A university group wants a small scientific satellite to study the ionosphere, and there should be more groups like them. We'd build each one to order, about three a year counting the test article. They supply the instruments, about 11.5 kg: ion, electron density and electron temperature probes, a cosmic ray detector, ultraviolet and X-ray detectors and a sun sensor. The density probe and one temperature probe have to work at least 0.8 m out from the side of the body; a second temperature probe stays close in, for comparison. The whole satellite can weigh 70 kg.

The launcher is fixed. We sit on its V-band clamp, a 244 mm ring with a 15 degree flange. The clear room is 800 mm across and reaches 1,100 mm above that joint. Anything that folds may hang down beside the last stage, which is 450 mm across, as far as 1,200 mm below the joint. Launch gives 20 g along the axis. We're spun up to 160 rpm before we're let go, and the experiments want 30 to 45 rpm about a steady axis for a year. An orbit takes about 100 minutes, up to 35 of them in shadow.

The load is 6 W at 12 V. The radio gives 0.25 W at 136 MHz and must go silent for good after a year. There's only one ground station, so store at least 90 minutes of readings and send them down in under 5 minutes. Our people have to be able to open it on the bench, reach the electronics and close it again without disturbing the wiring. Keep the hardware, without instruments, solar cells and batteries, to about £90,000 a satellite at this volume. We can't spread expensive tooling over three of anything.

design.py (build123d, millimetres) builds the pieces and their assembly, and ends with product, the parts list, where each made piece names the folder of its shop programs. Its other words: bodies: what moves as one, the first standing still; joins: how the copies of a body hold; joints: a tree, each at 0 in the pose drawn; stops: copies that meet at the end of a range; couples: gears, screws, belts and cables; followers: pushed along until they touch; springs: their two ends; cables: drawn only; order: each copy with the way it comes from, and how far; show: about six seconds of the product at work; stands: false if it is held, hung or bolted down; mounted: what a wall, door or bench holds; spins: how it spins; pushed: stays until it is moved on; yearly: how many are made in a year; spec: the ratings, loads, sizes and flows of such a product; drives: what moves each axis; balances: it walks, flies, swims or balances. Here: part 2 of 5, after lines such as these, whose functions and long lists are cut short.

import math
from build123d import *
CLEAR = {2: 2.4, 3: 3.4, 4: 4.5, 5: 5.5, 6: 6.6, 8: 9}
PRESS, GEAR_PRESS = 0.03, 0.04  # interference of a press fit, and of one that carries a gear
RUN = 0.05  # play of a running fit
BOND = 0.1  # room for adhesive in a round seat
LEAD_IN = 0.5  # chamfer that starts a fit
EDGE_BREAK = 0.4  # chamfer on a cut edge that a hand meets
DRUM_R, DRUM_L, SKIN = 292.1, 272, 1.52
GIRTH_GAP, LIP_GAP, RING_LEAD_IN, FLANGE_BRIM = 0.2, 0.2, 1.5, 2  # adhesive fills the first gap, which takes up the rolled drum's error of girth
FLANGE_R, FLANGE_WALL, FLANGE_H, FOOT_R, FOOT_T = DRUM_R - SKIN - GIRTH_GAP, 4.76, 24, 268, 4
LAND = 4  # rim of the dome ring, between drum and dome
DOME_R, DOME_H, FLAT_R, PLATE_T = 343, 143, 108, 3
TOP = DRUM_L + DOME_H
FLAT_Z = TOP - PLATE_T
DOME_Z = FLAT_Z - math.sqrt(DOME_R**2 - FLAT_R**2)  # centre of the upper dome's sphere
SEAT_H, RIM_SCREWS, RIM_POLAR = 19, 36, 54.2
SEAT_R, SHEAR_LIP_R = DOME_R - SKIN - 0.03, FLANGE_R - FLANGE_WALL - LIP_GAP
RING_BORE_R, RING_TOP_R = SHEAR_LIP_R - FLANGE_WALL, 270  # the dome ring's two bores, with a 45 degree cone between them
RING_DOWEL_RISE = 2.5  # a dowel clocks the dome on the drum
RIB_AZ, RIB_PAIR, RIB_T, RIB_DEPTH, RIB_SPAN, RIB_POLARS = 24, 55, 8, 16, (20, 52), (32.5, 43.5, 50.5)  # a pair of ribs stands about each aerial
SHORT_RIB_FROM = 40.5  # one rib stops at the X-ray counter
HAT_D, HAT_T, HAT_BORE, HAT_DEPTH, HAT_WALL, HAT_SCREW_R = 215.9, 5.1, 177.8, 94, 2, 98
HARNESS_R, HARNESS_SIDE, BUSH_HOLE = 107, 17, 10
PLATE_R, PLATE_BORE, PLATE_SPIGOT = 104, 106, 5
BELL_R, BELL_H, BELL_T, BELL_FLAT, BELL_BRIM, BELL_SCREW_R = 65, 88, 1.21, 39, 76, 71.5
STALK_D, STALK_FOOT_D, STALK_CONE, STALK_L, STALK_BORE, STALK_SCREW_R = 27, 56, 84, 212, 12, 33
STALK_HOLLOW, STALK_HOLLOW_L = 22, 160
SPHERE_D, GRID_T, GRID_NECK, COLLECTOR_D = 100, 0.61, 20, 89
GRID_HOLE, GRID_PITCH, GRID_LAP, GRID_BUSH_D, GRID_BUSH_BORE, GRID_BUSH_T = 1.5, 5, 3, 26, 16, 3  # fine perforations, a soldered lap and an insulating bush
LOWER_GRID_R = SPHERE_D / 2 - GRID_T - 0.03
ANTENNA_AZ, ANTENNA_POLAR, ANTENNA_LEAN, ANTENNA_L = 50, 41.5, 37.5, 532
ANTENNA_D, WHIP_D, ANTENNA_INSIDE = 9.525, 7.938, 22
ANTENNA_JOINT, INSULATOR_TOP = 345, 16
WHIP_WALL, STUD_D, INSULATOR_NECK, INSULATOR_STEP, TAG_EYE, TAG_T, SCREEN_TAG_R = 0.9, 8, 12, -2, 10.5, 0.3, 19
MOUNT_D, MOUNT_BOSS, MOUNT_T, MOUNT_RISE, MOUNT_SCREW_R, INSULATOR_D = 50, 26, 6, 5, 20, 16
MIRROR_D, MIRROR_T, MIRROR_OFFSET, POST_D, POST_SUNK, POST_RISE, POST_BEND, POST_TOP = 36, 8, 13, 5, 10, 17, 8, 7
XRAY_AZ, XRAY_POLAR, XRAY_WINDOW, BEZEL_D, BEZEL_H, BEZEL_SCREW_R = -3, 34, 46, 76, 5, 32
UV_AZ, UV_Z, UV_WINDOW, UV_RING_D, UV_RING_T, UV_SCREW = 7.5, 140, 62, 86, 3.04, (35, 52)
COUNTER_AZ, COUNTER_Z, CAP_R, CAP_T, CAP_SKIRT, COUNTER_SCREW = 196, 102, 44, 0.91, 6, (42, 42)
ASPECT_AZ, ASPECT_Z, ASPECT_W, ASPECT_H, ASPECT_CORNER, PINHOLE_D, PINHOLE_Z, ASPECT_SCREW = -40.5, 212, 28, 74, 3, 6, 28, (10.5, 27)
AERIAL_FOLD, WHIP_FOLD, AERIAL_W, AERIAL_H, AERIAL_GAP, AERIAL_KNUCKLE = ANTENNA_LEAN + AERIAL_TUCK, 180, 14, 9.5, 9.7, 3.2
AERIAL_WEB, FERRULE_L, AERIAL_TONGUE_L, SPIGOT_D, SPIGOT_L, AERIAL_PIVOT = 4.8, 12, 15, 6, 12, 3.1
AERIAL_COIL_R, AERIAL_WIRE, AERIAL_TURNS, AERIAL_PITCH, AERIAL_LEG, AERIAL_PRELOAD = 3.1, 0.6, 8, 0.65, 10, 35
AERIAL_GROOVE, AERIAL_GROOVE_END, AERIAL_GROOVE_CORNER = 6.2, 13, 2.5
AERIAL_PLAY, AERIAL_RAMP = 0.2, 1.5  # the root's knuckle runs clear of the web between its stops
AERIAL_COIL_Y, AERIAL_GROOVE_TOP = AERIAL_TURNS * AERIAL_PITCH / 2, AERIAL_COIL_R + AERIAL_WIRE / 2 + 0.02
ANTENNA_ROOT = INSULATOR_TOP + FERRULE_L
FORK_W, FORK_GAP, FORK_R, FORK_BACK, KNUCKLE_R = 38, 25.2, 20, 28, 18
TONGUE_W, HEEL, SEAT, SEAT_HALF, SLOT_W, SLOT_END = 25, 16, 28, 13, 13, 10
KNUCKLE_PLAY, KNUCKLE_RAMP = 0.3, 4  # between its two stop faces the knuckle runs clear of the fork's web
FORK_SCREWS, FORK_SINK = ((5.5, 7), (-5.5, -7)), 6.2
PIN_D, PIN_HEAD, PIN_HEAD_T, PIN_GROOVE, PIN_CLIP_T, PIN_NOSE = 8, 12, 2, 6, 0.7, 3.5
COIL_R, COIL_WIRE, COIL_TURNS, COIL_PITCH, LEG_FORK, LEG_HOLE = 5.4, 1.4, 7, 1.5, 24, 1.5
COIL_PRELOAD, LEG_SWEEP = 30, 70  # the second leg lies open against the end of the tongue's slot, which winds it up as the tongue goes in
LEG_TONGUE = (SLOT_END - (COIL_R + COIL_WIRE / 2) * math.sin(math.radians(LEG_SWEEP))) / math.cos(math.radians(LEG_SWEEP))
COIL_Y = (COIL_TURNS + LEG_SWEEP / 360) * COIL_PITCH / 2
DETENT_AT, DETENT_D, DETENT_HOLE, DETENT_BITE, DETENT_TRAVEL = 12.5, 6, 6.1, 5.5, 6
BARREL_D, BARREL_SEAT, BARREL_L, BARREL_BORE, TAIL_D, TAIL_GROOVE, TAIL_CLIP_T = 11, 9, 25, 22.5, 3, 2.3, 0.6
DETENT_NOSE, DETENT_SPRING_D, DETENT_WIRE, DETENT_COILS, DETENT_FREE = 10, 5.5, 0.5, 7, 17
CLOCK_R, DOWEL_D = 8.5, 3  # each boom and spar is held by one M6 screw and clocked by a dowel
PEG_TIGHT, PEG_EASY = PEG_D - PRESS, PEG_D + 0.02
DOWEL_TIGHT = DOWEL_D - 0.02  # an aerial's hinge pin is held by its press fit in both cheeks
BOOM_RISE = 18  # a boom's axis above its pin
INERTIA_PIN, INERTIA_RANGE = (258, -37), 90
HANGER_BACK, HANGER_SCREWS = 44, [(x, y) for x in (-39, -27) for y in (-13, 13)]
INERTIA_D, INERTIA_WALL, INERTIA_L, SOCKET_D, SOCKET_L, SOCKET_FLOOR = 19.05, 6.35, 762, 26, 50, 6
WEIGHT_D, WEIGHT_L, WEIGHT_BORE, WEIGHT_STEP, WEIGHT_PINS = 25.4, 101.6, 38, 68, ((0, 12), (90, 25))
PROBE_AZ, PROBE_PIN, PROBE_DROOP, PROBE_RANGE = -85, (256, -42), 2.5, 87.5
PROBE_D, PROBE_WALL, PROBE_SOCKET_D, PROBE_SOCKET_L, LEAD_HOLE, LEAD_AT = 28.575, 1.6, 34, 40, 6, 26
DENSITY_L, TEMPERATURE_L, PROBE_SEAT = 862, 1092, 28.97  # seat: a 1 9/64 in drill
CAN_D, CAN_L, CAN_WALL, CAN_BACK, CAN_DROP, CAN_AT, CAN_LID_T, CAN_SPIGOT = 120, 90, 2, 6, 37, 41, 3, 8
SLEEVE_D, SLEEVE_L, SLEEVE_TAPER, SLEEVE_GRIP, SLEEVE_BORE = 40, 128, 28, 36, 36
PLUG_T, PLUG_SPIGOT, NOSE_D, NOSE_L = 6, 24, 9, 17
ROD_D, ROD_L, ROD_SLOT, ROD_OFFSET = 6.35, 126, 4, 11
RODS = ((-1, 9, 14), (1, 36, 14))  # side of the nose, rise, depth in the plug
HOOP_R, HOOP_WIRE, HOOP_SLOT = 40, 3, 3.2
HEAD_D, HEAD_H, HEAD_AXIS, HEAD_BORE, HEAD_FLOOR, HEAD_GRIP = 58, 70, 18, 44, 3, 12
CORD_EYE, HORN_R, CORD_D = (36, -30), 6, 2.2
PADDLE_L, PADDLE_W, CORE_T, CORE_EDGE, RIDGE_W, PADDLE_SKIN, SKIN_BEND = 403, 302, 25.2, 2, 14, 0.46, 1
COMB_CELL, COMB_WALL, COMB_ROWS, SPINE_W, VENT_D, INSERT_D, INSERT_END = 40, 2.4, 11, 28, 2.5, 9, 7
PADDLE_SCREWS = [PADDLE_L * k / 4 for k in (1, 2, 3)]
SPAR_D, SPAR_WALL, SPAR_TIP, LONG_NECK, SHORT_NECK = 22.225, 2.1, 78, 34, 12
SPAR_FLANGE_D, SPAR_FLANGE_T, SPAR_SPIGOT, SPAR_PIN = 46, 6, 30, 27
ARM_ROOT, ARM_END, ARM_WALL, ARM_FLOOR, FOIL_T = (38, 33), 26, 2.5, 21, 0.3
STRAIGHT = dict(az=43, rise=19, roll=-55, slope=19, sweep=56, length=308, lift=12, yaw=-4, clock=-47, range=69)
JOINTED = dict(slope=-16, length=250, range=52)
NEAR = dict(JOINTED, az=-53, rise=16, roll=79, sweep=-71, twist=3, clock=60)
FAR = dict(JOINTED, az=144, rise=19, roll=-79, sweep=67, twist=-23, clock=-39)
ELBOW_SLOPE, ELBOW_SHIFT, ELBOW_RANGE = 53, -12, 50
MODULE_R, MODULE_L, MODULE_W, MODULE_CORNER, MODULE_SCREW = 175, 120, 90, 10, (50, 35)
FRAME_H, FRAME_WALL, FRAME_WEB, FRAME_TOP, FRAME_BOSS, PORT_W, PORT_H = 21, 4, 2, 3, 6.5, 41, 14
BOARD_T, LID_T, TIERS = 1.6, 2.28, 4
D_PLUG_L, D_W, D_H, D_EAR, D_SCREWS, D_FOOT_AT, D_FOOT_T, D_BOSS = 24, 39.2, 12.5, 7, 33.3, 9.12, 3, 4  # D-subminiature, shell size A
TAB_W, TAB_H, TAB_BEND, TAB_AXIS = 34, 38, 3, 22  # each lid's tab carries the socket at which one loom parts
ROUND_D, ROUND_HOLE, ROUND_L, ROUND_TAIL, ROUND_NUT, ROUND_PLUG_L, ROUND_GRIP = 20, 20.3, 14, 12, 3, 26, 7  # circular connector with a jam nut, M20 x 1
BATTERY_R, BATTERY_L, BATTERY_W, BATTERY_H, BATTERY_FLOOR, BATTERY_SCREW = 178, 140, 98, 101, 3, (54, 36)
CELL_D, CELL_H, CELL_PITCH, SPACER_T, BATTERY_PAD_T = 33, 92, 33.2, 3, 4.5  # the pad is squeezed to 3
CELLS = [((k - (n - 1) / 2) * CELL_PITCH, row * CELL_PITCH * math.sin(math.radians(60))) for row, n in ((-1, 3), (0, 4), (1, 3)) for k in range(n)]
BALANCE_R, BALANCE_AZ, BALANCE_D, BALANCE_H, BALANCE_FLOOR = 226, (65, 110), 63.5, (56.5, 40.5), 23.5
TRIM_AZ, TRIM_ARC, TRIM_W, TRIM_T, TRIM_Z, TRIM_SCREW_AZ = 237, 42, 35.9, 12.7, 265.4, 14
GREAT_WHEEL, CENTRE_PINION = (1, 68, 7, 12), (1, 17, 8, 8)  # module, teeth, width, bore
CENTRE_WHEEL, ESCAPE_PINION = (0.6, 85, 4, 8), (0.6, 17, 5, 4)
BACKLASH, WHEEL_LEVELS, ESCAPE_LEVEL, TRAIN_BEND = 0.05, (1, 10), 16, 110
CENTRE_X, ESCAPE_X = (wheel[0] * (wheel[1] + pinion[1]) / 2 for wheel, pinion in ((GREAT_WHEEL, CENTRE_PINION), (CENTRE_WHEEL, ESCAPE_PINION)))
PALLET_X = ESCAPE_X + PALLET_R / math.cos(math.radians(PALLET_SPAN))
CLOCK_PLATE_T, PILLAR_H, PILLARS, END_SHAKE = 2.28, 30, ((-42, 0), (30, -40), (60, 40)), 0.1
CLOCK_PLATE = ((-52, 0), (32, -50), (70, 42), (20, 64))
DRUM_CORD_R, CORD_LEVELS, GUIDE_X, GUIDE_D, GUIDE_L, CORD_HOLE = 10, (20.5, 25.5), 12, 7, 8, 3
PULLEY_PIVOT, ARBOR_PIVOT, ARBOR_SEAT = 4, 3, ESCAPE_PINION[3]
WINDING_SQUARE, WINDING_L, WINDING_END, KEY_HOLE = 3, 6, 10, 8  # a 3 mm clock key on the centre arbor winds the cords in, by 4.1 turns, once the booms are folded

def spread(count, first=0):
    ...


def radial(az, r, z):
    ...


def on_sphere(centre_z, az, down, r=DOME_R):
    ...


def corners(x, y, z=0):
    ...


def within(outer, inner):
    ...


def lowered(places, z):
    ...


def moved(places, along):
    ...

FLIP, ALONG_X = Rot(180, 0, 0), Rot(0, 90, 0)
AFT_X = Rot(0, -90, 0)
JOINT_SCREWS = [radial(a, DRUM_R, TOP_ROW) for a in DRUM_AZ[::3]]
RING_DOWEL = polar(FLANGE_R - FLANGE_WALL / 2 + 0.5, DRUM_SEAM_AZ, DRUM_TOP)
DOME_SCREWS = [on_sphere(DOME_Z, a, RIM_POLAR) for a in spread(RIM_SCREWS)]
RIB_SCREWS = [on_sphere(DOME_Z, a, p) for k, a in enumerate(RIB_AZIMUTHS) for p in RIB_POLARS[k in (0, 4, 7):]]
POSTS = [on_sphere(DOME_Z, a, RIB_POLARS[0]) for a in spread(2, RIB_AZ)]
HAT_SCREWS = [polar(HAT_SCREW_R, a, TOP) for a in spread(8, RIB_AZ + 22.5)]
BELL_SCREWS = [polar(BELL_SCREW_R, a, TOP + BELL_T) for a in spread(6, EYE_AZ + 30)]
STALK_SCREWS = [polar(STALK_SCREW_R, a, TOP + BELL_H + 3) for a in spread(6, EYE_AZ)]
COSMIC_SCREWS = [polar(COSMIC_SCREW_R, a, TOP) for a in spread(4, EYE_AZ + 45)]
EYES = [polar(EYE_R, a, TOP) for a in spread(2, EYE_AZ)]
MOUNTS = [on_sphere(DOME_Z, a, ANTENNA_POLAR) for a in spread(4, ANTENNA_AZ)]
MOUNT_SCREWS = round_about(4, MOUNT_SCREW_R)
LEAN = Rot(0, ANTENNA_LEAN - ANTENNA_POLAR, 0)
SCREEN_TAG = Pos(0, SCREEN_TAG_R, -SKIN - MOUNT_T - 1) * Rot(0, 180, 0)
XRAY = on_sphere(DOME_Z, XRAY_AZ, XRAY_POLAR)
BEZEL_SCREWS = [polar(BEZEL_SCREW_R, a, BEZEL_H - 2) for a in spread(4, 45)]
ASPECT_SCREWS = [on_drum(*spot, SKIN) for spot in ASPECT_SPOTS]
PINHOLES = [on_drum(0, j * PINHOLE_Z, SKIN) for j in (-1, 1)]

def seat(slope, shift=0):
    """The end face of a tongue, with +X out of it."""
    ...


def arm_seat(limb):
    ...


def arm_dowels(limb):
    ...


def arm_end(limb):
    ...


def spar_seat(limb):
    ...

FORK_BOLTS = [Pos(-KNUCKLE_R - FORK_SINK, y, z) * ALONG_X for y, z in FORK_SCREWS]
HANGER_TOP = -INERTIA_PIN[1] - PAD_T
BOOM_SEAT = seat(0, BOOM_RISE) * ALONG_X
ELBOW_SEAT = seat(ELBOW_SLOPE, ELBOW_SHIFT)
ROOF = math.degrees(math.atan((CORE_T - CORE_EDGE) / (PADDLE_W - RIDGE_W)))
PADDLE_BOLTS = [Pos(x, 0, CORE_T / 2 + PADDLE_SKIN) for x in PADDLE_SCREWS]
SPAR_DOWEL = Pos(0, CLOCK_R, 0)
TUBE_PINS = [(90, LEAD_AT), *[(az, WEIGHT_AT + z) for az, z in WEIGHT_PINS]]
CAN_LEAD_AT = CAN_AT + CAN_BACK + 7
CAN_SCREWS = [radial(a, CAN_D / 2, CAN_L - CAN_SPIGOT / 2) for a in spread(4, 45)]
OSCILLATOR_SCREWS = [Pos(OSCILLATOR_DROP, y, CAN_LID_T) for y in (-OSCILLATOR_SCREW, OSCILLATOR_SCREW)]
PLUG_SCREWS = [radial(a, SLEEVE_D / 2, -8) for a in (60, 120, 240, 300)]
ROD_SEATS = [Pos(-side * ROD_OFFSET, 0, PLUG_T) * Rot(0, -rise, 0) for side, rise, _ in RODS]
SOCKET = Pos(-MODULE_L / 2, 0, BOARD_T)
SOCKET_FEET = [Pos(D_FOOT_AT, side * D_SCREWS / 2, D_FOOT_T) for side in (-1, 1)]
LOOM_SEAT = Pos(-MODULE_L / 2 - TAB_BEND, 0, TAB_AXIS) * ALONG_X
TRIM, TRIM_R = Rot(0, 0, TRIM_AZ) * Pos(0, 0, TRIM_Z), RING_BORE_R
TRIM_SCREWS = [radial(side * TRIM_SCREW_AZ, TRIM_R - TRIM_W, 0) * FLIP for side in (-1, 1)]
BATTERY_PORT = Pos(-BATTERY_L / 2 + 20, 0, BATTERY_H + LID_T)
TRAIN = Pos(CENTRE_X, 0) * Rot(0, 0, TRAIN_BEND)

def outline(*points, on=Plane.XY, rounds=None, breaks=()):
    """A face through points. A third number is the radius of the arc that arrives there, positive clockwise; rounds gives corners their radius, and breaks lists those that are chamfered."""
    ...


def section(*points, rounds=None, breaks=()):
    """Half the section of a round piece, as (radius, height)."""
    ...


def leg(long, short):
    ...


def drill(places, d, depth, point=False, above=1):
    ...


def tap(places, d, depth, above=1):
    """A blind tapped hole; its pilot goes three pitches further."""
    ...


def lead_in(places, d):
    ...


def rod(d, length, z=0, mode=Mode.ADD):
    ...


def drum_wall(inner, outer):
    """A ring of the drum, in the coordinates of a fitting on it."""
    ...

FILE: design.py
def make_dome_ring():
    inner, drop, lip = SEAT_R, DRUM_L - DOME_Z, SHEAR_LIP_R
    bore, top = RING_BORE_R, leg(inner, drop + SEAT_H)
    with BuildPart() as ring:
        revolve(section((bore, -LAND - 18), (lip - RING_LEAD_IN, -LAND - 18), (lip, RING_LEAD_IN - LAND - 18), (lip, -LAND), (DRUM_R + 1, -LAND), (DRUM_R + 1, 0), (leg(inner, drop), 0), (top, SEAT_H, -inner),
                        (RING_TOP_R, SEAT_H), (RING_TOP_R, bore - RING_TOP_R), (bore, 0), breaks=(4, 5)), Axis.Z)
        drill(lowered(moved(JOINT_SCREWS, lip - DRUM_R), DRUM_L), 4, FLANGE_WALL + 1)  # M4
        drill(lowered(moved(within([TRIM], TRIM_SCREWS), -TRIM_W), DRUM_L), 4, FLANGE_WALL + 1)  # M4
        drill(lowered(DOME_SCREWS, DRUM_L), 3, 12)  # M3
        drill(lowered([RING_DOWEL * FLIP], DRUM_L), DOWEL_D + 2 * LIP_GAP, RING_DOWEL_RISE + 0.1, point=True)
    return ring.part


def make_upper_dome():
    inner, drop = DOME_R - SKIN, DRUM_L + 0.1 - DOME_Z
    flat = FLAT_Z - DOME_Z
    rim = math.acos(drop / inner)
    with BuildPart() as dome:  # origin at the centre of its sphere
        revolve(section((HAT_BORE / 2 + 0.3, flat), (FLAT_R, flat), (DOME_R * math.sin(rim), DOME_R * math.cos(rim), DOME_R), (inner * math.sin(rim), drop),
                        (leg(inner, flat - SKIN), flat - SKIN, -inner), (HAT_BORE / 2 + 0.3, flat - SKIN), rounds={1: 6 + SKIN, 4: 6}), Axis.Z)
        drill(lowered(DOME_SCREWS + RIB_SCREWS + within(MOUNTS, MOUNT_SCREWS), DOME_Z), CLEAR[3], 3)
        drill(lowered(within([XRAY], moved(BEZEL_SCREWS, -BEZEL_H)), DOME_Z), CLEAR[3], 4, above=3)
        drill(lowered(moved(HAT_SCREWS, -PLATE_T), DOME_Z), CLEAR[4], 3)
        drill(lowered(POSTS, DOME_Z), POST_D + 0.5, 3)
        drill(lowered(MOUNTS, DOME_Z), MOUNT_BOSS + 0.5, 3)
        drill(lowered([XRAY], DOME_Z), XRAY_WINDOW, 4)
    return dome.part


def make_dome_rib(post=False, start=RIB_SPAN[0]):
    outer = SEAT_R
    a, b = (math.radians(p) for p in (start, RIB_SPAN[1]))
    inner = outer - RIB_DEPTH
    with BuildPart() as rib:  # origin at the centre of the dome's sphere
        extrude(section((outer * math.sin(a), outer * math.cos(a)), (outer * math.sin(b), outer * math.cos(b), outer), (inner * math.sin(b), inner * math.cos(b)),
                        (inner * math.sin(a), inner * math.cos(a), -inner)), RIB_T / 2, both=True)
        tap([on_sphere(0, 0, p, outer) for p in RIB_POLARS[post:] if p > start], 3, 9.5)
        if post:
            drill([on_sphere(0, 0, RIB_POLARS[0])], POST_D + BOND, POST_SUNK + 0.1, point=True)
    return rib.part


def make_mirror_rib():
    return make_dome_rib(True)


def make_short_rib():
    return make_dome_rib(start=SHORT_RIB_FROM)


def make_hat():
    bore = HAT_BORE / 2
    with BuildPart() as hat:
        revolve(section((bore + 0.5, 0), (HAT_D / 2 - 3, 0), (HAT_D / 2, -1), (HAT_D / 2, -HAT_T), (bore + HAT_WALL, -HAT_T), (bore + HAT_WALL, -HAT_DEPTH), (bore, -HAT_DEPTH), (bore, -0.5)), Axis.Z)
        drill(lowered(HAT_SCREWS, TOP), 4, HAT_T + 1)  # M4
    return hat.part


def make_balance_weight(height=BALANCE_H[0]):
    r = BALANCE_D / 2
    with BuildPart() as weight:
        revolve(section((CLEAR[5] / 2, 0), (r - 0.5, 0), (r, 0.5), (r, height - 1), (r - 1, height), (5, height), (5, BALANCE_FLOOR), (CLEAR[5] / 2, BALANCE_FLOOR)), Axis.Z)
    return weight.part


def make_small_balance_weight():
    return make_balance_weight(BALANCE_H[1])


def make_trim_weight():
    with BuildPart() as weight:
        with BuildSketch(Plane.XZ.rotated((0, 0, -TRIM_ARC / 2))):
            with Locations((TRIM_R - TRIM_W / 2, 0)):
                Rectangle(TRIM_W, TRIM_T)
        revolve(axis=Axis.Z, revolution_arc=TRIM_ARC)
        drill(TRIM_SCREWS, CLEAR[4], TRIM_W + 1)
    return weight.part


# ---- Top experiments, antennas and windows


def make_instrument_plate():
    spigot, low = HAT_BORE / 2 - RUN, -PLATE_T - PLATE_SPIGOT
    with BuildPart() as plate:
        revolve(section((PLATE_BORE / 2, 0), (PLATE_R - 1, 0), (PLATE_R, -1), (PLATE_R, -PLATE_T), (spigot, -PLATE_T), (spigot, low + 0.5), (spigot - 0.5, low), (PLATE_BORE / 2, low)), Axis.Z)
        drill(lowered(HAT_SCREWS, TOP), CLEAR[4], PLATE_T + 1)
        drill(lowered(COSMIC_SCREWS, TOP), CLEAR[4], 1 - low)
        drill(lowered(BELL_SCREWS, TOP + BELL_T), 3, 1 - low)  # M3
        drill(lowered(EYES, TOP), 5, 1 - low)  # M5
    return plate.part


def make_bell():
    inner = BELL_R - BELL_T
    centre = BELL_H - leg(BELL_R, BELL_FLAT + 1)
    with BuildPart() as bell:
        revolve(section((STALK_BORE / 2, BELL_H), (BELL_FLAT + 1, BELL_H), (BELL_R, centre, BELL_R), (BELL_R, BELL_T), (BELL_BRIM, BELL_T), (BELL_BRIM, 0), (inner, 0), (inner, centre),
                        (leg(inner, BELL_H - BELL_T - centre), BELL_H - BELL_T, -inner), (STALK_BORE / 2, BELL_H - BELL_T), rounds={1: 3 + BELL_T, 3: 3, 6: 3 + BELL_T, 8: 3}), Axis.Z)
        drill(lowered(BELL_SCREWS, TOP) + lowered(STALK_SCREWS, TOP + 3), CLEAR[3], 2)
    return bell.part


GRID_FOOT = STALK_L + SPHERE_D / 2 - leg(LOWER_GRID_R, GRID_NECK / 2)


def make_stalk():
    r, bore, hollow, neck = STALK_D / 2, STALK_BORE / 2, STALK_HOLLOW / 2, (GRID_BUSH_BORE - BOND) / 2
    collar = GRID_FOOT - GRID_BUSH_T
    with BuildPart() as stalk:
        revolve(section((STALK_FOOT_D / 2 - 3, 0), (BELL_FLAT, 0), (BELL_FLAT, 3), (STALK_FOOT_D / 2, 3), (r, STALK_CONE), (r, collar - 8), (18, collar - 3), (18, collar), (neck, collar),
                        (neck, STALK_L + 4), (bore, STALK_L + 4), (bore, STALK_HOLLOW_L + 3), (hollow, STALK_HOLLOW_L), (hollow, STALK_CONE - 6)), Axis.Z)
        drill(lowered(STALK_SCREWS, TOP + BELL_H), CLEAR[3], 4)
    return stalk.part


def make_grid_bush():
    r, neck, bore = GRID_BUSH_D / 2, (GRID_NECK - BOND) / 2, GRID_BUSH_BORE / 2
    with BuildPart() as bush:
        revolve(section((bore, -GRID_BUSH_T), (r, -GRID_BUSH_T), (r, 0), (neck, 0), (neck, 2 - LEAD_IN), (neck - LEAD_IN, 2), (bore, 2)), Axis.Z)
    return bush.part


def make_hemisphere(r, wall, hole, skirt=0):
    inner = r - wall
    rim = [(r, -skirt), (inner, -skirt)] if skirt else []
    with BuildPart() as shell:
        revolve(section((hole / 2, leg(r, hole / 2)), (r, 0, r), *rim, (inner, 0), (hole / 2, leg(inner, hole / 2), -inner)), Axis.Z)
    return shell.part


UPPER_GRID, LOWER_GRID = (SPHERE_D / 2, GRID_T, GRID_HOLE, GRID_LAP), (LOWER_GRID_R, GRID_T, GRID_NECK)


def perforations(r, hole):
    """Rings of holes from the equator to the opening at the pole."""
    step = math.degrees(GRID_PITCH / r)
    downs = [90 - step * k for k in range(1, int(90 / step) + 1) if r * math.sin(math.radians(90 - step * k)) > hole / 2 + GRID_PITCH / 2 + 1]
    return [on_sphere(0, az, down, r) for down in downs for az in spread(round(2 * math.pi * r * math.sin(math.radians(down)) / GRID_PITCH), step / 2)]


def make_grid(r, wall, hole, skirt=0):
    with BuildPart() as grid:
        add(make_hemisphere(r, wall, hole, skirt))
        drill(perforations(r, hole), GRID_HOLE, wall + 1)
    return grid.part


def make_upper_grid():
    return make_grid(*UPPER_GRID)


def make_lower_grid():
    return make_grid(*LOWER_GRID)


def make_counter_cap():
    return make_hemisphere(CAP_R, CAP_T, 3, CAP_SKIRT)


def make_antenna_mount():
    inner, r, boss = DOME_R - SKIN - 0.02, MOUNT_D / 2, MOUNT_BOSS / 2
    low = -SKIN - MOUNT_T - 1
    with BuildPart() as mount:  # its flange lies under the skin
        revolve(section((0, MOUNT_RISE), (boss - 2, MOUNT_RISE), (boss, MOUNT_RISE - 2), (boss, leg(inner, boss) - DOME_R), (r, leg(inner, r) - DOME_R, inner), (r, low), (0, low)), Axis.Z)
        drill(MOUNT_SCREWS, 3, 12)  # M3
        drill([SCREEN_TAG], 3, MOUNT_T + 2)  # M3
        drill([LEAN * Pos(0, 0, MOUNT_RISE + 1)], INSULATOR_NECK, 18)
        drill([LEAN * Pos(0, 0, MOUNT_RISE + 1)], INSULATOR_D, MOUNT_RISE + 1 - INSULATOR_STEP, point=True)
    return mount.part


def make_insulator():
    r, neck, bore = (INSULATOR_D - BOND) / 2, (INSULATOR_NECK - BOND) / 2, (STUD_D + BOND) / 2
    cone = [(x, INSULATOR_STEP - 0.6 * (INSULATOR_D / 2 - x)) for x in (neck, r)]  # it seats on the drill's cone in the mount
    with BuildPart() as bush:
        revolve(section((bore, -12), (neck - LEAD_IN, -12), (neck, LEAD_IN - 12), *cone, (r, 9), (r - 1, INSULATOR_TOP), (bore, INSULATOR_TOP)), Axis.Z)
    return bush.part


def make_tube(d, wall, length):
    with BuildPart() as tube:
        with BuildSketch():
            Circle(d / 2)
            if wall:
                Circle(d / 2 - wall, mode=Mode.SUBTRACT)
        extrude(amount=length)
    return tube.part


ROD_FROM, WHIP_FROM = ANTENNA_ROOT + AERIAL_TONGUE_L, ANTENNA_JOINT + AERIAL_TONGUE_L
ANTENNA_ROD_L, WHIP_L = ANTENNA_JOINT - FERRULE_L - ROD_FROM, ANTENNA_L - WHIP_FROM


def make_antenna_rod():
    with BuildPart() as antenna:
        rod(ANTENNA_D, ANTENNA_ROD_L)
        drill([FLIP, Pos(0, 0, ANTENNA_ROD_L)], SPIGOT_D + BOND, SPIGOT_L + 0.5, point=True)
    return antenna.part


def make_antenna_whip():
    return make_tube(WHIP_D, WHIP_WALL, WHIP_L)


def spigot(place, d, length):
    with Locations(place):
        add(Solid.revolve(section((0, 0), (d / 2, 0), (d / 2, length - LEAD_IN), (d / 2 - LEAD_IN, length), (0, length)), 360, Axis.Z))


def knuckle_profile(end, corner):
    """A flat back, and under the pin a knuckle that blends into the underside; end is the far end along X, and corner the near one."""
    blend, side = 1.7, math.copysign(1, end)
    foot = leg(AERIAL_KNUCKLE + blend, blend)
    share = AERIAL_KNUCKLE / (AERIAL_KNUCKLE + blend)
    return [(end, AERIAL_H), (end, 0), (side * foot, 0), (side * foot * share, -blend * share, -side * blend), (-side * AERIAL_KNUCKLE, 0, side * AERIAL_KNUCKLE), *corner]


def make_aerial_fork(profile, d, length, tapped=False):
    back = Pos(-FERRULE_L, 0, AERIAL_H / 2) * AFT_X
    with BuildPart() as fork:
        extrude(outline(*profile, on=Plane.XZ), AERIAL_W / 2, both=True)
        with Locations((-AERIAL_WEB, 0, 0)):
            Box(AERIAL_H, AERIAL_GAP, 3 * AERIAL_H, align=(Align.MIN, Align.CENTER, Align.CENTER), mode=Mode.SUBTRACT)
        spigot(back, d, length)
        drill([Pos(0, AERIAL_W / 2, 0) * Rot(-90, 0, 0)], DOWEL_TIGHT, AERIAL_W + 1)
        drill([Pos(-AERIAL_WEB, -AERIAL_COIL_Y, AERIAL_COIL_R) * ALONG_X], AERIAL_WIRE + 0.2, AERIAL_LEG - AERIAL_WEB + 0.1, point=True)
        if tapped:
            tap([back * Pos(0, 0, length)], 3, 6.5)  # for the tag of its lead
    return fork.part


def make_ferrule():
    return make_aerial_fork(knuckle_profile(-FERRULE_L, [(AERIAL_KNUCKLE, AERIAL_H)]), SPIGOT_D, SPIGOT_L)


def make_antenna_foot():
    r = AERIAL_KNUCKLE
    return make_aerial_fork([(-FERRULE_L, AERIAL_H), (-FERRULE_L, -r), (0, -r), (r, 0, -r), (r, AERIAL_H)], STUD_D, INSULATOR_TOP + ANTENNA_INSIDE, tapped=True)


def make_aerial_tongue(profile):
    """Its heel meets the fork's web when open. The spring lies in a groove that is open below."""
    width = AERIAL_GAP - 0.2
    with BuildPart() as tongue:
        extrude(outline(*profile, on=Plane.XZ), width / 2, both=True)
        with BuildSketch(Plane.XY.offset(AERIAL_GROOVE_TOP)):
            RectangleRounded(2 * AERIAL_GROOVE_END, AERIAL_GROOVE, AERIAL_GROOVE_CORNER)
        extrude(amount=-2 * AERIAL_H, mode=Mode.SUBTRACT)
        spigot(Pos(AERIAL_TONGUE_L, 0, AERIAL_H / 2) * ALONG_X, SPIGOT_D, SPIGOT_L)
        drill([Pos(0, width / 2, 0) * Rot(-90, 0, 0)], AERIAL_PIVOT, width + 1)
    return tongue.part


def stop_profile(web, heel, flat, fold, play, ramp):
    """A tongue's back: the heel that meets the web when open, the relieved knuckle, and the flat that meets the web when folded."""
    r = web - play
    end, first, last = (tuple((Rot(0, -fold, 0) * Pos(-x, 0, -z)).position)[::2] for x, z in ((r, 0), (web, ramp), (web, flat)))
    return [(-web, heel), (-web, ramp), (-r, 0), (*end, -r), first, last]


def make_rod_tongue():
    back = stop_profile(AERIAL_WEB, AERIAL_H, AERIAL_KNUCKLE, AERIAL_FOLD, AERIAL_PLAY, AERIAL_RAMP)
    return make_aerial_tongue([*back, (AERIAL_TONGUE_L, 0), (AERIAL_TONGUE_L, AERIAL_H)])


def make_whip_tongue():
    return make_aerial_tongue(knuckle_profile(AERIAL_TONGUE_L, [(-AERIAL_WEB, AERIAL_KNUCKLE), (-AERIAL_WEB, AERIAL_H)]))


def make_torsion_spring(r, wire, half, first, second, sweep=0):
    with BuildPart() as spring:
        with BuildSketch(Plane.XZ):
            Circle(r + wire / 2 + 0.02)
            Circle(r - wire / 2 - 0.02, mode=Mode.SUBTRACT)
        extrude(amount=half + wire / 2 + 0.02, both=True)
        for place, length in ((Pos(0, -half, r) * AFT_X, first), (Rot(0, sweep, 0) * Pos(0, half, r) * ALONG_X, second)):
            with Locations(place):
                Cylinder(wire / 2, length, align=(Align.CENTER, Align.CENTER, Align.MIN))
    return spring.part


def make_aerial_spring():
    return make_torsion_spring(AERIAL_COIL_R, AERIAL_WIRE, AERIAL_COIL_Y, AERIAL_LEG, AERIAL_LEG)

def make_mirror_post():
    with BuildPart() as post:
        with BuildLine(Plane.XZ):
            Line((0, -POST_SUNK), (0, POST_RISE))
            bend = JernArc((0, POST_RISE), (0, 1), POST_BEND, RIB_POLARS[0])
            Line(bend @ 1, bend @ 1 + (bend % 1) * POST_TOP)
        with BuildSketch(Plane.XY.offset(-POST_SUNK)):
            Circle(POST_D / 2)
        sweep()
    return post.part


def make_mirror():
    with BuildPart() as mirror_:
        rod(MIRROR_D, MIRROR_T)
        chamfer(mirror_.edges().filter_by(GeomType.CIRCLE), 1)
        drill([Pos(-MIRROR_OFFSET, 0) * FLIP], POST_D + BOND, POST_D + 0.1, point=True)
    return mirror_.part


def make_bezel():
    r, bore, seat_r = BEZEL_D / 2, XRAY_WINDOW / 2, DOME_R + 0.02
    with BuildPart() as bezel:
        revolve(section((bore, leg(seat_r, bore) - DOME_R), (r - 1, leg(seat_r, r - 1) - DOME_R, seat_r), (r, leg(seat_r, r - 1) - DOME_R), (r, BEZEL_H - 3), (r - 1, BEZEL_H - 2), (bore + 2, BEZEL_H - 2),
                        (bore, BEZEL_H - 4)), Axis.Z)
        drill(BEZEL_SCREWS, CLEAR[3], 8)
    return bezel.part


def make_detector_ring():
    with BuildPart() as ring:
        add(drum_wall(DRUM_R, DRUM_R + UV_RING_T))
        with BuildSketch(Plane.XY.offset(10)):
            Circle(UV_RING_D / 2)
            Circle(UV_WINDOW / 2, mode=Mode.SUBTRACT)
        extrude(amount=-20, mode=Mode.INTERSECT)
    return ring.part


def make_aspect_plate():
    with BuildPart() as plate:
        add(drum_wall(DRUM_R, DRUM_R + SKIN))
        with BuildSketch(Plane.XY.offset(10)):
            RectangleRounded(ASPECT_H, ASPECT_W, ASPECT_CORNER)
        extrude(amount=-20, mode=Mode.INTERSECT)
        drill(PINHOLES, PINHOLE_D, 3)
        drill(ASPECT_SCREWS, CLEAR[3], 3)
    return plate.part


# ---- Hinges


def fork_features(profile):
    extrude(outline(*profile, on=Plane.XZ), FORK_W / 2, both=True)
    with Locations((-KNUCKLE_R, 0, 0)):
        Box(2 * FORK_R + 1, FORK_GAP, 4 * FORK_R, align=(Align.MIN, Align.CENTER, Align.CENTER), mode=Mode.SUBTRACT)
    cheek = Pos(0, FORK_W / 2, 0) * Rot(-90, 0, 0)
    drill([cheek], PIN_D, FORK_W + 1)
    lead_in([cheek, FLIP * cheek], PIN_D)
    drill([Pos(0, 0, -DETENT_AT) * cheek], BARREL_SEAT, FORK_W + 1)
    drill([Pos(-KNUCKLE_R, -COIL_Y, COIL_R) * ALONG_X], LEG_HOLE, LEG_FORK - KNUCKLE_R + 0.1, point=True)


def make_fork():
    with BuildPart() as fork:
        fork_features([(-FORK_BACK, -FORK_R), (0, -FORK_R), (FORK_R, 0, -FORK_R), (0, FORK_R, -FORK_R), (-FORK_BACK, FORK_R)])
        drill(FORK_BOLTS, CLEAR[6], 5)
        drill(moved(FORK_BOLTS, FORK_SINK), 10.5, FORK_SINK)
    return fork.part


def make_shelf_fork():
    with BuildPart() as fork:
        fork_features([(-HANGER_BACK, 0), (-FORK_BACK, -FORK_R), (0, -FORK_R), (FORK_R, 0, -FORK_R), (0, FORK_R, -FORK_R), (-KNUCKLE_R + 6, FORK_R),
                       (-KNUCKLE_R - 2, FORK_R + 8, 8), (-KNUCKLE_R - 2, HANGER_TOP), (-HANGER_BACK, HANGER_TOP)])
        tap([Pos(x, y, HANGER_TOP) for x, y in HANGER_SCREWS], 5, 10.4)
    return fork.part


def make_tongue(fold, slope, shift, dowels, screw=6, dowel=DOWEL_D, horn=False):
    """The moving half. Its heel meets the fork's web when open, and the flat under its knuckle when folded."""

    def at(place):
        return place.position.X, place.position.Z

    face = seat(slope, shift)
    points = stop_profile(KNUCKLE_R, HEEL, 29 if horn else 26 if fold > 80 else 14, fold, KNUCKLE_PLAY, KNUCKLE_RAMP)
    x, z = CORD_EYE
    points += [(x - HORN_R, z - HORN_R), (x + HORN_R, z - HORN_R), (x + HORN_R, z + HORN_R), (SEAT, -10)] * horn
    points += [(12, -KNUCKLE_R - 2)] * (slope > 45) + [at(face * Pos(0, 0, -SEAT_HALF)), at(face * Pos(0, 0, SEAT_HALF))] + [(0, HEEL + 2)] * (slope < 0)
    with BuildPart() as tongue:
        extrude(outline(*points, on=Plane.XZ, rounds={5: 6.5, 6: 5, 7: 5, 8: 5, 9: 7} if horn else None), TONGUE_W / 2, both=True)
        chamfer([edge for edge in tongue.edges() if abs(edge.center().Y) > 1], LEAD_IN)
        with Locations((SLOT_END, 0, 0)):
            Box(4 * KNUCKLE_R, SLOT_W, 5 * KNUCKLE_R, align=(Align.MAX, Align.CENTER, Align.CENTER), mode=Mode.SUBTRACT)
        side = Pos(0, TONGUE_W / 2, 0) * Rot(-90, 0, 0)
        drill([side], PIN_D, TONGUE_W + 1)
        lead_in([side, FLIP * side], PIN_D)
        drill([Pos(0, 0, -DETENT_AT) * side], DETENT_HOLE, TONGUE_W + 1)
        tap([face * ALONG_X], screw, 11.5 if screw == 6 else 11)
        drill(dowels, dowel, round(dowel) + 4, point=True)
        if horn:
            drill([Pos(x, 0, z) * side], 4, TONGUE_W + 1)
    return tongue.part


def make_inertia_tongue():
    return make_tongue(INERTIA_RANGE, 0, BOOM_RISE, [BOOM_SEAT * Pos(CLOCK_R, 0, 0)])


def make_probe_tongue():
    return make_tongue(PROBE_RANGE, 0, BOOM_RISE, [BOOM_SEAT * Pos(CLOCK_R, 0, 0)], horn=True)


def make_paddle_tongue():
    return make_tongue(STRAIGHT["range"], STRAIGHT["slope"], 0, arm_dowels(STRAIGHT), 8, PEG_TIGHT)


def make_arm_tongue():
    return make_tongue(JOINTED["range"], JOINTED["slope"], 0, arm_dowels(JOINTED), 8, PEG_TIGHT)


def make_elbow_tongue():
    return make_tongue(ELBOW_RANGE, ELBOW_SLOPE, ELBOW_SHIFT, [ELBOW_SEAT * spar_seat(limb) * SPAR_DOWEL for limb in (NEAR, FAR)])


PIN_CLIP_Z = -FORK_W / 2 - 0.1 - PIN_CLIP_T


def make_hinge_pin(unground=0):
    r, head, groove = (PIN_D - RUN) / 2 + unground, FORK_W / 2, PIN_GROOVE / 2  # groove for DIN 6799 6
    low, high = PIN_CLIP_Z - 0.05, PIN_CLIP_Z + PIN_CLIP_T + 0.05
    with BuildPart() as pin:
        revolve(section((0, low - PIN_NOSE), (r - 1 - unground, low - PIN_NOSE), (r, low - 1.2), (r, low), (groove, low), (groove, high), (r, high), (r, head), (PIN_HEAD / 2, head),
                        (PIN_HEAD / 2, head + PIN_HEAD_T - 0.5), (PIN_HEAD / 2 - 0.5, head + PIN_HEAD_T), (0, head + PIN_HEAD_T)), Axis.Z)
    return pin.part


def make_hinge_spring():
    return make_torsion_spring(COIL_R, COIL_WIRE, COIL_Y, LEG_FORK, LEG_TONGUE, LEG_SWEEP)


def make_detent_barrel():
    r, seat_r, bore, cheek = BARREL_D / 2, (BARREL_SEAT + PRESS) / 2, DETENT_D / 2, (FORK_W - FORK_GAP) / 2
    with BuildPart() as barrel:
        revolve(section((bore, 0.1), (seat_r - 0.3, 0.1), (seat_r, 0.9), (seat_r, cheek), (r, cheek), (r, BARREL_L - 0.5), (r - 0.5, BARREL_L), (TAIL_D / 2 + 0.05, BARREL_L),
                        (TAIL_D / 2 + 0.05, BARREL_BORE), (bore, BARREL_BORE)), Axis.Z)
    return barrel.part


DETENT_LEAD_IN = ((DETENT_D / 2 - 0.3, -DETENT_BITE), ((DETENT_D - RUN) / 2, 0.8 - DETENT_BITE))  # behind it the nose is parallel, so no load draws it back


def make_detent(unground=0):
    r, tail, stop = (DETENT_D - RUN) / 2 + unground, TAIL_D / 2 - 0.03, BARREL_BORE - DETENT_TRAVEL
    low, high = BARREL_L - 0.1, BARREL_L + TAIL_CLIP_T + 0.1  # groove for DIN 6799 2.3
    with BuildPart() as detent:
        revolve(section((0, -DETENT_BITE), *[(x + unground, z) for x, z in DETENT_LEAD_IN], (r, DETENT_NOSE), (2, DETENT_NOSE), (2, stop), (tail, stop), (tail, low),
                        (TAIL_GROOVE / 2, low), (TAIL_GROOVE / 2, high), (tail, high), (tail, high + 2.2), (tail - 0.3, high + 2.5), (0, high + 2.5)), Axis.Z)
    return detent.part


def make_detent_spring():
    return make_tube(DETENT_SPRING_D, DETENT_WIRE, BARREL_BORE - DETENT_NOSE)


# ---- Booms


def make_socket(d, length, tube, lead=False):
    r, bore = d / 2, (tube + BOND) / 2
    with BuildPart() as socket:
        revolve(section((CLEAR[6] / 2, 0), (r - 0.5, 0), (r, 0.5), (r, length - 1), (r - 1, length), (bore + 0.4, length), (bore, length - 0.4), (bore, SOCKET_FLOOR), (CLEAR[6] / 2, SOCKET_FLOOR)), Axis.Z)
        drill([Pos(CLOCK_R, 0, 0) * FLIP], DOWEL_D, 4.2, point=True)
        if lead:
            drill([radial(-90, r, LEAD_AT)], LEAD_HOLE, 6)
        else:
            drill([radial(90, r, LEAD_AT)], DOWEL_D, d + 1)
    return socket.part


def make_inertia_socket():
    return make_socket(SOCKET_D, SOCKET_L, INERTIA_D)


def make_probe_socket():
    return make_socket(PROBE_SOCKET_D, PROBE_SOCKET_L, PROBE_D, lead=True)


def make_inertia_tube():
    with BuildPart() as tube:
        add(make_tube(INERTIA_D, INERTIA_WALL, INERTIA_L))
        drill([FLIP], 11, 7, point=True)  # for the head of the limb screw
        drill([radial(az, INERTIA_D / 2, z - SOCKET_FLOOR) for az, z in TUBE_PINS], DOWEL_D, INERTIA_D + 1)
    return tube.part


def make_tip_weight():
    r, bore = WEIGHT_D / 2, (INERTIA_D + BOND) / 2
    with BuildPart() as weight:
        revolve(section((0, WEIGHT_BORE), (bore, WEIGHT_BORE), (bore, 0.4), (bore + 0.4, 0), (r - 0.5, 0), (r, 0.5), (r, WEIGHT_STEP), (r - 0.4, WEIGHT_STEP + 0.4), (r - 0.4, WEIGHT_L - 1), (r - 1.4, WEIGHT_L),
                        (0, WEIGHT_L)), Axis.Z)
        drill([radial(az, r, z) for az, z in WEIGHT_PINS], DOWEL_D, WEIGHT_D + 1)
    return weight.part


def make_probe_tube(length):
    with BuildPart() as tube:
        add(make_tube(PROBE_D, PROBE_WALL, length))
        drill([radial(-90, PROBE_D / 2, LEAD_AT - SOCKET_FLOOR)], LEAD_HOLE, 4)
    return tube.part


def make_density_tube():
    with BuildPart() as tube:
        add(make_probe_tube(DENSITY_L))
        drill([radial(0, PROBE_D / 2, CAN_LEAD_AT - SOCKET_FLOOR)], BUSH_HOLE, 4)  # into the can
    return tube.part


def make_temperature_tube():
    return make_probe_tube(TEMPERATURE_L)


def make_can():
    r = CAN_D / 2
    with BuildPart() as can:
        revolve(section((0, 0), (r - 2, 0), (r, 2), (r, CAN_L), (r - CAN_WALL, CAN_L), (r - CAN_WALL, CAN_BACK), (0, CAN_BACK)), Axis.Z)
        drill([Pos(-CAN_DROP, 0, CAN_BACK)], PROBE_SEAT, CAN_BACK + 1)
        drill(CAN_SCREWS, CLEAR[3], CAN_WALL + 1)
    return can.part


def make_can_lid():
    r, spigot = CAN_D / 2, CAN_D / 2 - CAN_WALL - RUN
    with BuildPart() as lid:
        revolve(section((0, -CAN_SPIGOT), (spigot - 0.5, -CAN_SPIGOT), (spigot, 0.5 - CAN_SPIGOT), (spigot, 0), (r, 0), (r, 1), (r - 2, CAN_LID_T), (0, CAN_LID_T)), Axis.Z)
        drill([Pos(-CAN_DROP, 0, CAN_LID_T)], PROBE_SEAT, CAN_LID_T + CAN_SPIGOT + 1)
        drill(OSCILLATOR_SCREWS, CLEAR[4], CAN_LID_T + CAN_SPIGOT + 1)
        tap(lowered(moved(CAN_SCREWS, -CAN_WALL), CAN_L), 3, 7)
    return lid.part


def make_end_sleeve():
    r, grip = SLEEVE_D / 2, (PROBE_D + BOND) / 2
    with BuildPart() as sleeve:
        revolve(section((grip, 0), (grip + 1, 0), (r, SLEEVE_TAPER), (r, SLEEVE_L), (SLEEVE_BORE / 2, SLEEVE_L), (SLEEVE_BORE / 2, SLEEVE_GRIP + 4), (grip - 2, SLEEVE_GRIP + 4), (grip - 2, SLEEVE_GRIP),
                        (grip, SLEEVE_GRIP)), Axis.Z)
        drill(lowered(PLUG_SCREWS, -SLEEVE_L), CLEAR[3], 3)
    return sleeve.part


def make_electrode_plug():
    r, spigot = SLEEVE_D / 2 - 1, SLEEVE_BORE / 2 - RUN
    with BuildPart() as plug:
        revolve(section((0, -PLUG_SPIGOT), (spigot - 0.5, -PLUG_SPIGOT), (spigot, 0.5 - PLUG_SPIGOT), (spigot, 0), (r, 0), (r, PLUG_T - 1), (r - 1, PLUG_T), (NOSE_D / 2, PLUG_T),
                        (NOSE_D / 2, PLUG_T + NOSE_L), (0, PLUG_T + NOSE_L)), Axis.Z)
        for place, (_, _, depth) in zip(ROD_SEATS, RODS):
            drill([place], ROD_D + 0.05, depth + 0.1, point=True, above=4)
            drill([place], 3.5, 40)  # for its lead
        tap(moved(PLUG_SCREWS, spigot - SLEEVE_D / 2), 3, 7)
    return plug.part


def make_electrode_rod():
    with BuildPart() as electrode:
        rod(ROD_D, ROD_L)
        with Locations((0, 0, ROD_L)):
            Box(HOOP_SLOT, 2 * ROD_D, 2 * ROD_SLOT, mode=Mode.SUBTRACT)
    return electrode.part


def make_electrode_hoop():
    with BuildPart() as hoop:
        Torus(HOOP_R, HOOP_WIRE / 2)
    return hoop.part


def make_probe_head():
    r, bore = HEAD_D / 2, HEAD_BORE / 2
    with BuildPart() as head:
        revolve(section((0, 0), (r - 1, 0), (r, 1), (r, HEAD_H - 26), (r - 3, HEAD_H - 26), (r - 3, HEAD_H - 18), (r, HEAD_H - 18), (r, HEAD_H - 1), (r - 1, HEAD_H), (bore, HEAD_H), (bore, HEAD_FLOOR),
                        (0, HEAD_FLOOR)), Axis.Z)
        drill([radial(180, r, HEAD_AXIS)], PROBE_SEAT, HEAD_GRIP + 2)
    return head.part


# ---- Paddles

ARM_POCKET = (22, 28)  # solid lengths at root and end
FOIL_SPAN = (46, 46)  # the foil leaves an opening at each end for the leads


def arm_half_width(limb, x):
    return (ARM_ROOT[0] + (ARM_END - ARM_ROOT[0]) * x / limb["length"]) / 2


def arm_taper(limb):
    return math.degrees(math.atan((ARM_ROOT[1] - ARM_END) / limb["length"]))


def make_arm(limb):
    """A tapered channel, open toward -Z, that lies on the end face of its tongue."""
    length, r, over = limb["length"], ARM_ROOT[0] / 2, limb["length"] + 8
    first, last = ARM_POCKET[0], length - ARM_POCKET[1]
    end = arm_end(limb)
    with BuildPart() as arm:
        extrude(outline((0, -r, -r), (over, -arm_half_width(limb, over)), (over, arm_half_width(limb, over)), (0, r), (-r, 0, -r)), ARM_ROOT[1] + 2)
        split(bisect_by=Plane(Pos(0, 0, ARM_ROOT[1]) * Rot(0, arm_taper(limb), 0)), keep=Keep.BOTTOM)
        split(bisect_by=Plane(end * ALONG_X), keep=Keep.BOTTOM)
        wide, narrow = (arm_half_width(limb, x) - ARM_WALL for x in (first, last))
        extrude(outline((first, -wide), (last, -narrow), (last, narrow), (first, wide), rounds=dict.fromkeys(range(4), 7)), ARM_END - ARM_WALL, mode=Mode.SUBTRACT)
        under, *_, back = arm.faces().sort_by(Axis.Z)
        chamfer(under.edges() + back.edges(), EDGE_BREAK)
        drill([Pos(0, 0, ARM_FLOOR)], CLEAR[8], ARM_FLOOR + 1)
        drill([Pos(0, 0, ARM_ROOT[1])], 14, ARM_ROOT[1] - ARM_FLOOR)
        drill([arm_seat(limb).inverse() * p * FLIP for p in arm_dowels(limb)], PEG_EASY, 9, point=True)
        if "lift" in limb:
            tap([end * spar_seat(limb)], 6, 11.5)
            drill([end * spar_seat(limb) * SPAR_DOWEL], DOWEL_D, 6.5, point=True)
        else:
            tap([end * Pos(0, y, z) * ALONG_X for y, z in FORK_SCREWS], 6, 14)
    return arm.part


def make_paddle_arm():
    return make_arm(STRAIGHT)


def make_near_arm():
    return make_arm(NEAR)


def make_far_arm():
    return make_arm(FAR)


def make_foil(limb):
    first, last = FOIL_SPAN[0], limb["length"] - FOIL_SPAN[1]
    wide, narrow = (arm_half_width(limb, x) - EDGE_BREAK for x in (first, last))
    with BuildPart() as foil:
        extrude(outline((first, -wide), (last, -narrow), (last, narrow), (first, wide), rounds=dict.fromkeys(range(4), 2)), -FOIL_T)
    return foil.part


def make_long_foil():
    return make_foil(STRAIGHT)


def make_short_foil():
    return make_foil(JOINTED)


def make_spar_flange():
    r, spigot = SPAR_FLANGE_D / 2, SPAR_D / 2 - SPAR_WALL - BOND / 2
    with BuildPart() as flange:
        revolve(section((CLEAR[6] / 2, 0), (r - 0.5, 0), (r, 0.5), (r, SPAR_FLANGE_T - 1), (r - 1, SPAR_FLANGE_T), (spigot, SPAR_FLANGE_T), (spigot, SPAR_SPIGOT + SPAR_FLANGE_T - 0.5),
                        (spigot - 0.5, SPAR_SPIGOT + SPAR_FLANGE_T), (5.5, SPAR_SPIGOT + SPAR_FLANGE_T), (5.5, SPAR_FLANGE_T), (CLEAR[6] / 2, SPAR_FLANGE_T)), Axis.Z)
        drill([SPAR_DOWEL * FLIP], DOWEL_D, 4.2, point=True)
        drill([radial(90, spigot, SPAR_PIN)], DOWEL_D, SPAR_D)
    return flange.part


def spar_length(neck):
    return neck - SPAR_FLANGE_T + PADDLE_L + SPAR_TIP


def make_spar(neck):
    with BuildPart() as spar:
        add(make_tube(SPAR_D, SPAR_WALL, spar_length(neck)))
        chamfer(faces().sort_by(Axis.Z)[-1].edges(), EDGE_BREAK)
        drill([radial(90, SPAR_D / 2, SPAR_PIN - SPAR_FLANGE_T)], DOWEL_D, SPAR_D + 1)
        for az, d in ((0, INSERT_D), (180, INSERT_END)):
            drill([radial(az, SPAR_D / 2, neck - SPAR_FLANGE_T + x) for x in PADDLE_SCREWS], d, SPAR_D / 2)
    return spar.part


def make_long_spar():
    return make_spar(LONG_NECK)


def make_short_spar():
    return make_spar(SHORT_NECK)


def make_spar_insert():
    """It lies across the spar, and stops with its shoulder on the far wall."""
    r, end = (INSERT_D - BOND) / 2, (INSERT_END - BOND) / 2
    top, shoulder = leg(SPAR_D / 2, r), -leg(SPAR_D / 2 - SPAR_WALL, r)
    with BuildPart() as insert:
        revolve(section((0, -top), (end - LEAD_IN, -top), (end, LEAD_IN - top), (end, shoulder), (r, shoulder), (r, top), (0, top)), Axis.Z)
        drill([Pos(0, 0, top)], 4, SPAR_D)
    return insert.part


def make_paddle_core():
    ridge, edge = (RIDGE_W / 2, CORE_T / 2), (PADDLE_W / 2, CORE_EDGE / 2)
    half = [(edge[0], -edge[1]), edge, ridge, (-ridge[0], ridge[1])]
    with BuildPart() as core:
        extrude(outline(*half, *[(-y, -z) for y, z in half], on=Plane.YZ), PADDLE_L)
        with BuildSketch():
            with Locations((PADDLE_L / 2, 0)):
                with HexLocations(COMB_CELL / 2, COMB_ROWS, 8):
                    RegularPolygon((COMB_CELL - COMB_WALL) / 2, 6, major_radius=False)
                Rectangle(PADDLE_L - 4, PADDLE_W - 16, mode=Mode.INTERSECT)
                Rectangle(PADDLE_L, SPINE_W, mode=Mode.SUBTRACT)
        extrude(amount=CORE_T, both=True, mode=Mode.SUBTRACT)
        drill([Pos(PADDLE_L, 0, 0) * ALONG_X], SPAR_D + 0.4, PADDLE_L + 1)
        drill(PADDLE_BOLTS, CLEAR[4], CORE_T + 2)
        with Locations((PADDLE_L / 2, 0, 0)):  # each row of cells breathes into the spar's bore
            with GridLocations(COMB_CELL * math.sin(math.radians(60)), 0, COMB_ROWS, 1):
                Cylinder(VENT_D / 2, PADDLE_W - 30, rotation=(90, 0, 0), mode=Mode.SUBTRACT)
    return core.part


def make_paddle_skin():
    sine, cosine = math.sin(math.radians(ROOF)), math.cos(math.radians(ROOF))
    under = [(RIDGE_W / 2, CORE_T / 2), (PADDLE_W / 2, CORE_EDGE / 2)]
    over = [(PADDLE_W / 2 + PADDLE_SKIN * sine, CORE_EDGE / 2 + PADDLE_SKIN * cosine), (RIDGE_W / 2 + PADDLE_SKIN * sine / (1 + cosine), CORE_T / 2 + PADDLE_SKIN)]
    half = under + over
    with BuildPart() as skin:
        extrude(outline(*half, *[(-y, z) for y, z in half[::-1]], on=Plane.YZ, rounds={0: SKIN_BEND, 7: SKIN_BEND, 3: SKIN_BEND + PADDLE_SKIN, 4: SKIN_BEND + PADDLE_SKIN}), PADDLE_L)
        drill(PADDLE_BOLTS, CLEAR[4], 2)
    return skin.part


# ---- Batteries and electronics


def module_outline(length=MODULE_L, width=MODULE_W):
    return outline(*[(i * length / 2, j * width / 2) for i, j in ((-1, -1), (1, -1), (1, 1), (-1, 1))], rounds=dict.fromkeys(range(4), MODULE_CORNER))


def make_frame():
    with BuildPart() as frame:
        extrude(module_outline(), FRAME_H)
        with BuildSketch(mode=Mode.PRIVATE) as room:
            Rectangle(MODULE_L - 2 * FRAME_WALL, MODULE_W - 2 * FRAME_WALL)
            with Locations(*corners(MODULE_L / 2, MODULE_W / 2)):
                RectangleRounded(MODULE_L - 2 * (MODULE_SCREW[0] - FRAME_BOSS), MODULE_W - 2 * (MODULE_SCREW[1] - FRAME_BOSS), FRAME_BOSS, mode=Mode.SUBTRACT)
            fillet([v for v in room.vertices() if abs(v.X) > MODULE_L / 2 - FRAME_WALL - 0.1 or abs(v.Y) > MODULE_W / 2 - FRAME_WALL - 0.1], 4.2)
        under = FRAME_H - FRAME_TOP - FRAME_WEB  # parts of the board below, leads of the board above, and a shield between them
        extrude(room.sketch, under, mode=Mode.SUBTRACT)
        with BuildSketch(Plane.XY.offset(FRAME_H)):
            add(room.sketch)
            with Locations(*[(-MODULE_L / 2, side * MODULE_W / 2) for side in (-1, 1)]):  # lands for the socket's feet
                RectangleRounded(MODULE_L - 2 * (MODULE_SCREW[0] - FRAME_BOSS), MODULE_W - D_SCREWS + 2 * D_BOSS, D_BOSS, mode=Mode.SUBTRACT)
            fillet([v for v in vertices() if v.X < FRAME_WALL + 0.1 - MODULE_L / 2], 4.2)
        extrude(amount=-FRAME_TOP, mode=Mode.SUBTRACT)
        drill([Pos(-MODULE_L / 2, 0, FRAME_H - D_FOOT_T) * p for p in SOCKET_FEET], 3, FRAME_TOP + FRAME_WEB + 1)  # M3
        with Locations((-MODULE_L / 2, 0, 0)):
            Box(3 * FRAME_WALL, PORT_W, 2 * PORT_H, mode=Mode.SUBTRACT)
        drill(corners(*MODULE_SCREW, FRAME_H), CLEAR[5], FRAME_H + 1)
    return frame.part


def make_stack_lid():
    edge, outer = -MODULE_L / 2, TAB_BEND + LID_T
    with BuildPart() as lid:
        extrude(module_outline(), LID_T)
        extrude(outline((edge, 0), (edge - outer, outer, outer), (edge - outer, TAB_H), (edge - TAB_BEND, TAB_H), (edge - TAB_BEND, outer), (edge, LID_T, -TAB_BEND), on=Plane.XZ), TAB_W / 2, both=True)
        drill(corners(*MODULE_SCREW, LID_T), CLEAR[5], LID_T + 1)
        drill([LOOM_SEAT], ROUND_HOLE, LID_T + 1)
    return lid.part


def make_board():
    with BuildPart() as board:
        extrude(module_outline(), BOARD_T)
        drill(corners(*MODULE_SCREW, BOARD_T), CLEAR[5], BOARD_T + 1)
        drill(within([SOCKET], SOCKET_FEET), 3.2, D_FOOT_T + BOARD_T + 1)  # plated: their screws bond the ground to the frame
    return board.part


make_power_board = make_programmer_board = make_encoder_board = make_commutator_board = make_head_board = make_board
make_recorder_board = make_receiver_board = make_radio_board = make_phasing_board = make_board


def cell_outline(grow):
    with BuildSketch() as sketch:
        with Locations(*CELLS):
            Circle(CELL_D / 2 + grow)
        add(outline(*[CELLS[k] for k in (0, 2, 6, 9, 7, 3)]))
    return sketch.sketch


def make_battery_case():
    with BuildPart() as case:
        extrude(module_outline(BATTERY_L, BATTERY_W), BATTERY_H)
        extrude(Pos(0, 0, BATTERY_FLOOR) * cell_outline(0.5), BATTERY_H, mode=Mode.SUBTRACT)
        drill(corners(*BATTERY_SCREW, BATTERY_H), CLEAR[5], BATTERY_H + 1)
    return case.part


def make_battery_lid():
    with BuildPart() as lid:
        extrude(module_outline(BATTERY_L, BATTERY_W), LID_T)
        drill(corners(*BATTERY_SCREW, LID_T), CLEAR[5], LID_T + 1)
        drill(lowered([BATTERY_PORT], BATTERY_H), BUSH_HOLE, LID_T + 1)
    return lid.part


def make_battery_pad():
    with BuildPart() as pad:
        with BuildSketch():
            RectangleRounded(2 * CELL_PITCH + 14, 2 * CELL_PITCH, 5)
        extrude(amount=-BATTERY_PAD_T)
    return pad.part


def make_battery_spacer():
    with BuildPart() as spacer:
        extrude(cell_outline(0.1), SPACER_T)
    return spacer.part


# ---- Escapement


def make_clock_plate():
    with BuildPart() as plate:
        with BuildSketch():
            Polygon(*CLOCK_PLATE, align=None)
            fillet(vertices(), 6)
        extrude(amount=CLOCK_PLATE_T)
        drill([Pos(*xy, CLOCK_PLATE_T) for xy in PILLARS], CLEAR[3], CLOCK_PLATE_T + 1)
        drill([Pos(x, 0, CLOCK_PLATE_T) for x in (0, CENTRE_X)], PULLEY_PIVOT, CLOCK_PLATE_T + 1)
        drill([TRAIN * Pos(x, 0, CLOCK_PLATE_T) for x in (ESCAPE_X, PALLET_X)], ARBOR_PIVOT, CLOCK_PLATE_T + 1)
    return plate.part


def pivoted(d, *points, foot=2):
    """The section of an arbor, with a pivot in each plate."""
    r, top = (d - RUN) / 2, PILLAR_H - END_SHAKE
    return section((0, -foot), (r, -foot), (r, END_SHAKE), (points[0][0], END_SHAKE), *points[1:], (points[-1][0], top), (r, top), (r, top + 2.2), (0, top + 2.2))


def make_cord_pulley():
    seat_r, floor, flange = (GREAT_WHEEL[3] + GEAR_PRESS) / 2, DRUM_CORD_R - CORD_D / 2, DRUM_CORD_R + 2
    shoulder, first, last = WHEEL_LEVELS[0] + GREAT_WHEEL[2], CORD_LEVELS[0] - 3, CORD_LEVELS[1] + 3
    grooves = [p for z in CORD_LEVELS for p in ((flange, z - 1.5), (floor, z - 1.5), (floor, z + 1.5), (flange, z + 1.5))]
    with BuildPart() as pulley:
        revolve(pivoted(PULLEY_PIVOT, (seat_r - 0.3, 0), (seat_r, 0.8), (seat_r, shoulder), (7.5, shoulder), (7.5, first), (flange, first), *grooves, (flange, last), (3.5, last)), Axis.Z)
        drill([radial(90, floor, z) for z in CORD_LEVELS], 2.5, 2 * floor + 1)  # each cord is tied through its groove
    return pulley.part


def make_centre_arbor(square=True):
    seat_r, collar, level = (CENTRE_WHEEL[3] + GEAR_PRESS) / 2, WHEEL_LEVELS[0] - 0.5 + CENTRE_PINION[2], WHEEL_LEVELS[1]
    end = level + CENTRE_WHEEL[2] + 0.5
    with BuildPart() as arbor:
        revolve(pivoted(PULLEY_PIVOT, (seat_r - 0.15, 0), (seat_r, 0.5), (seat_r, collar), (5, collar), (5, level), (seat_r, level), (seat_r, end), (3.5, end + 1.5), foot=WINDING_END), Axis.Z)
        if square:
            with BuildSketch(Plane.XY.offset(-WINDING_END)):
                Circle(PULLEY_PIVOT)
                Rectangle(WINDING_SQUARE, WINDING_SQUARE, mode=Mode.SUBTRACT)
            extrude(amount=WINDING_L, mode=Mode.SUBTRACT)
    return arbor.part
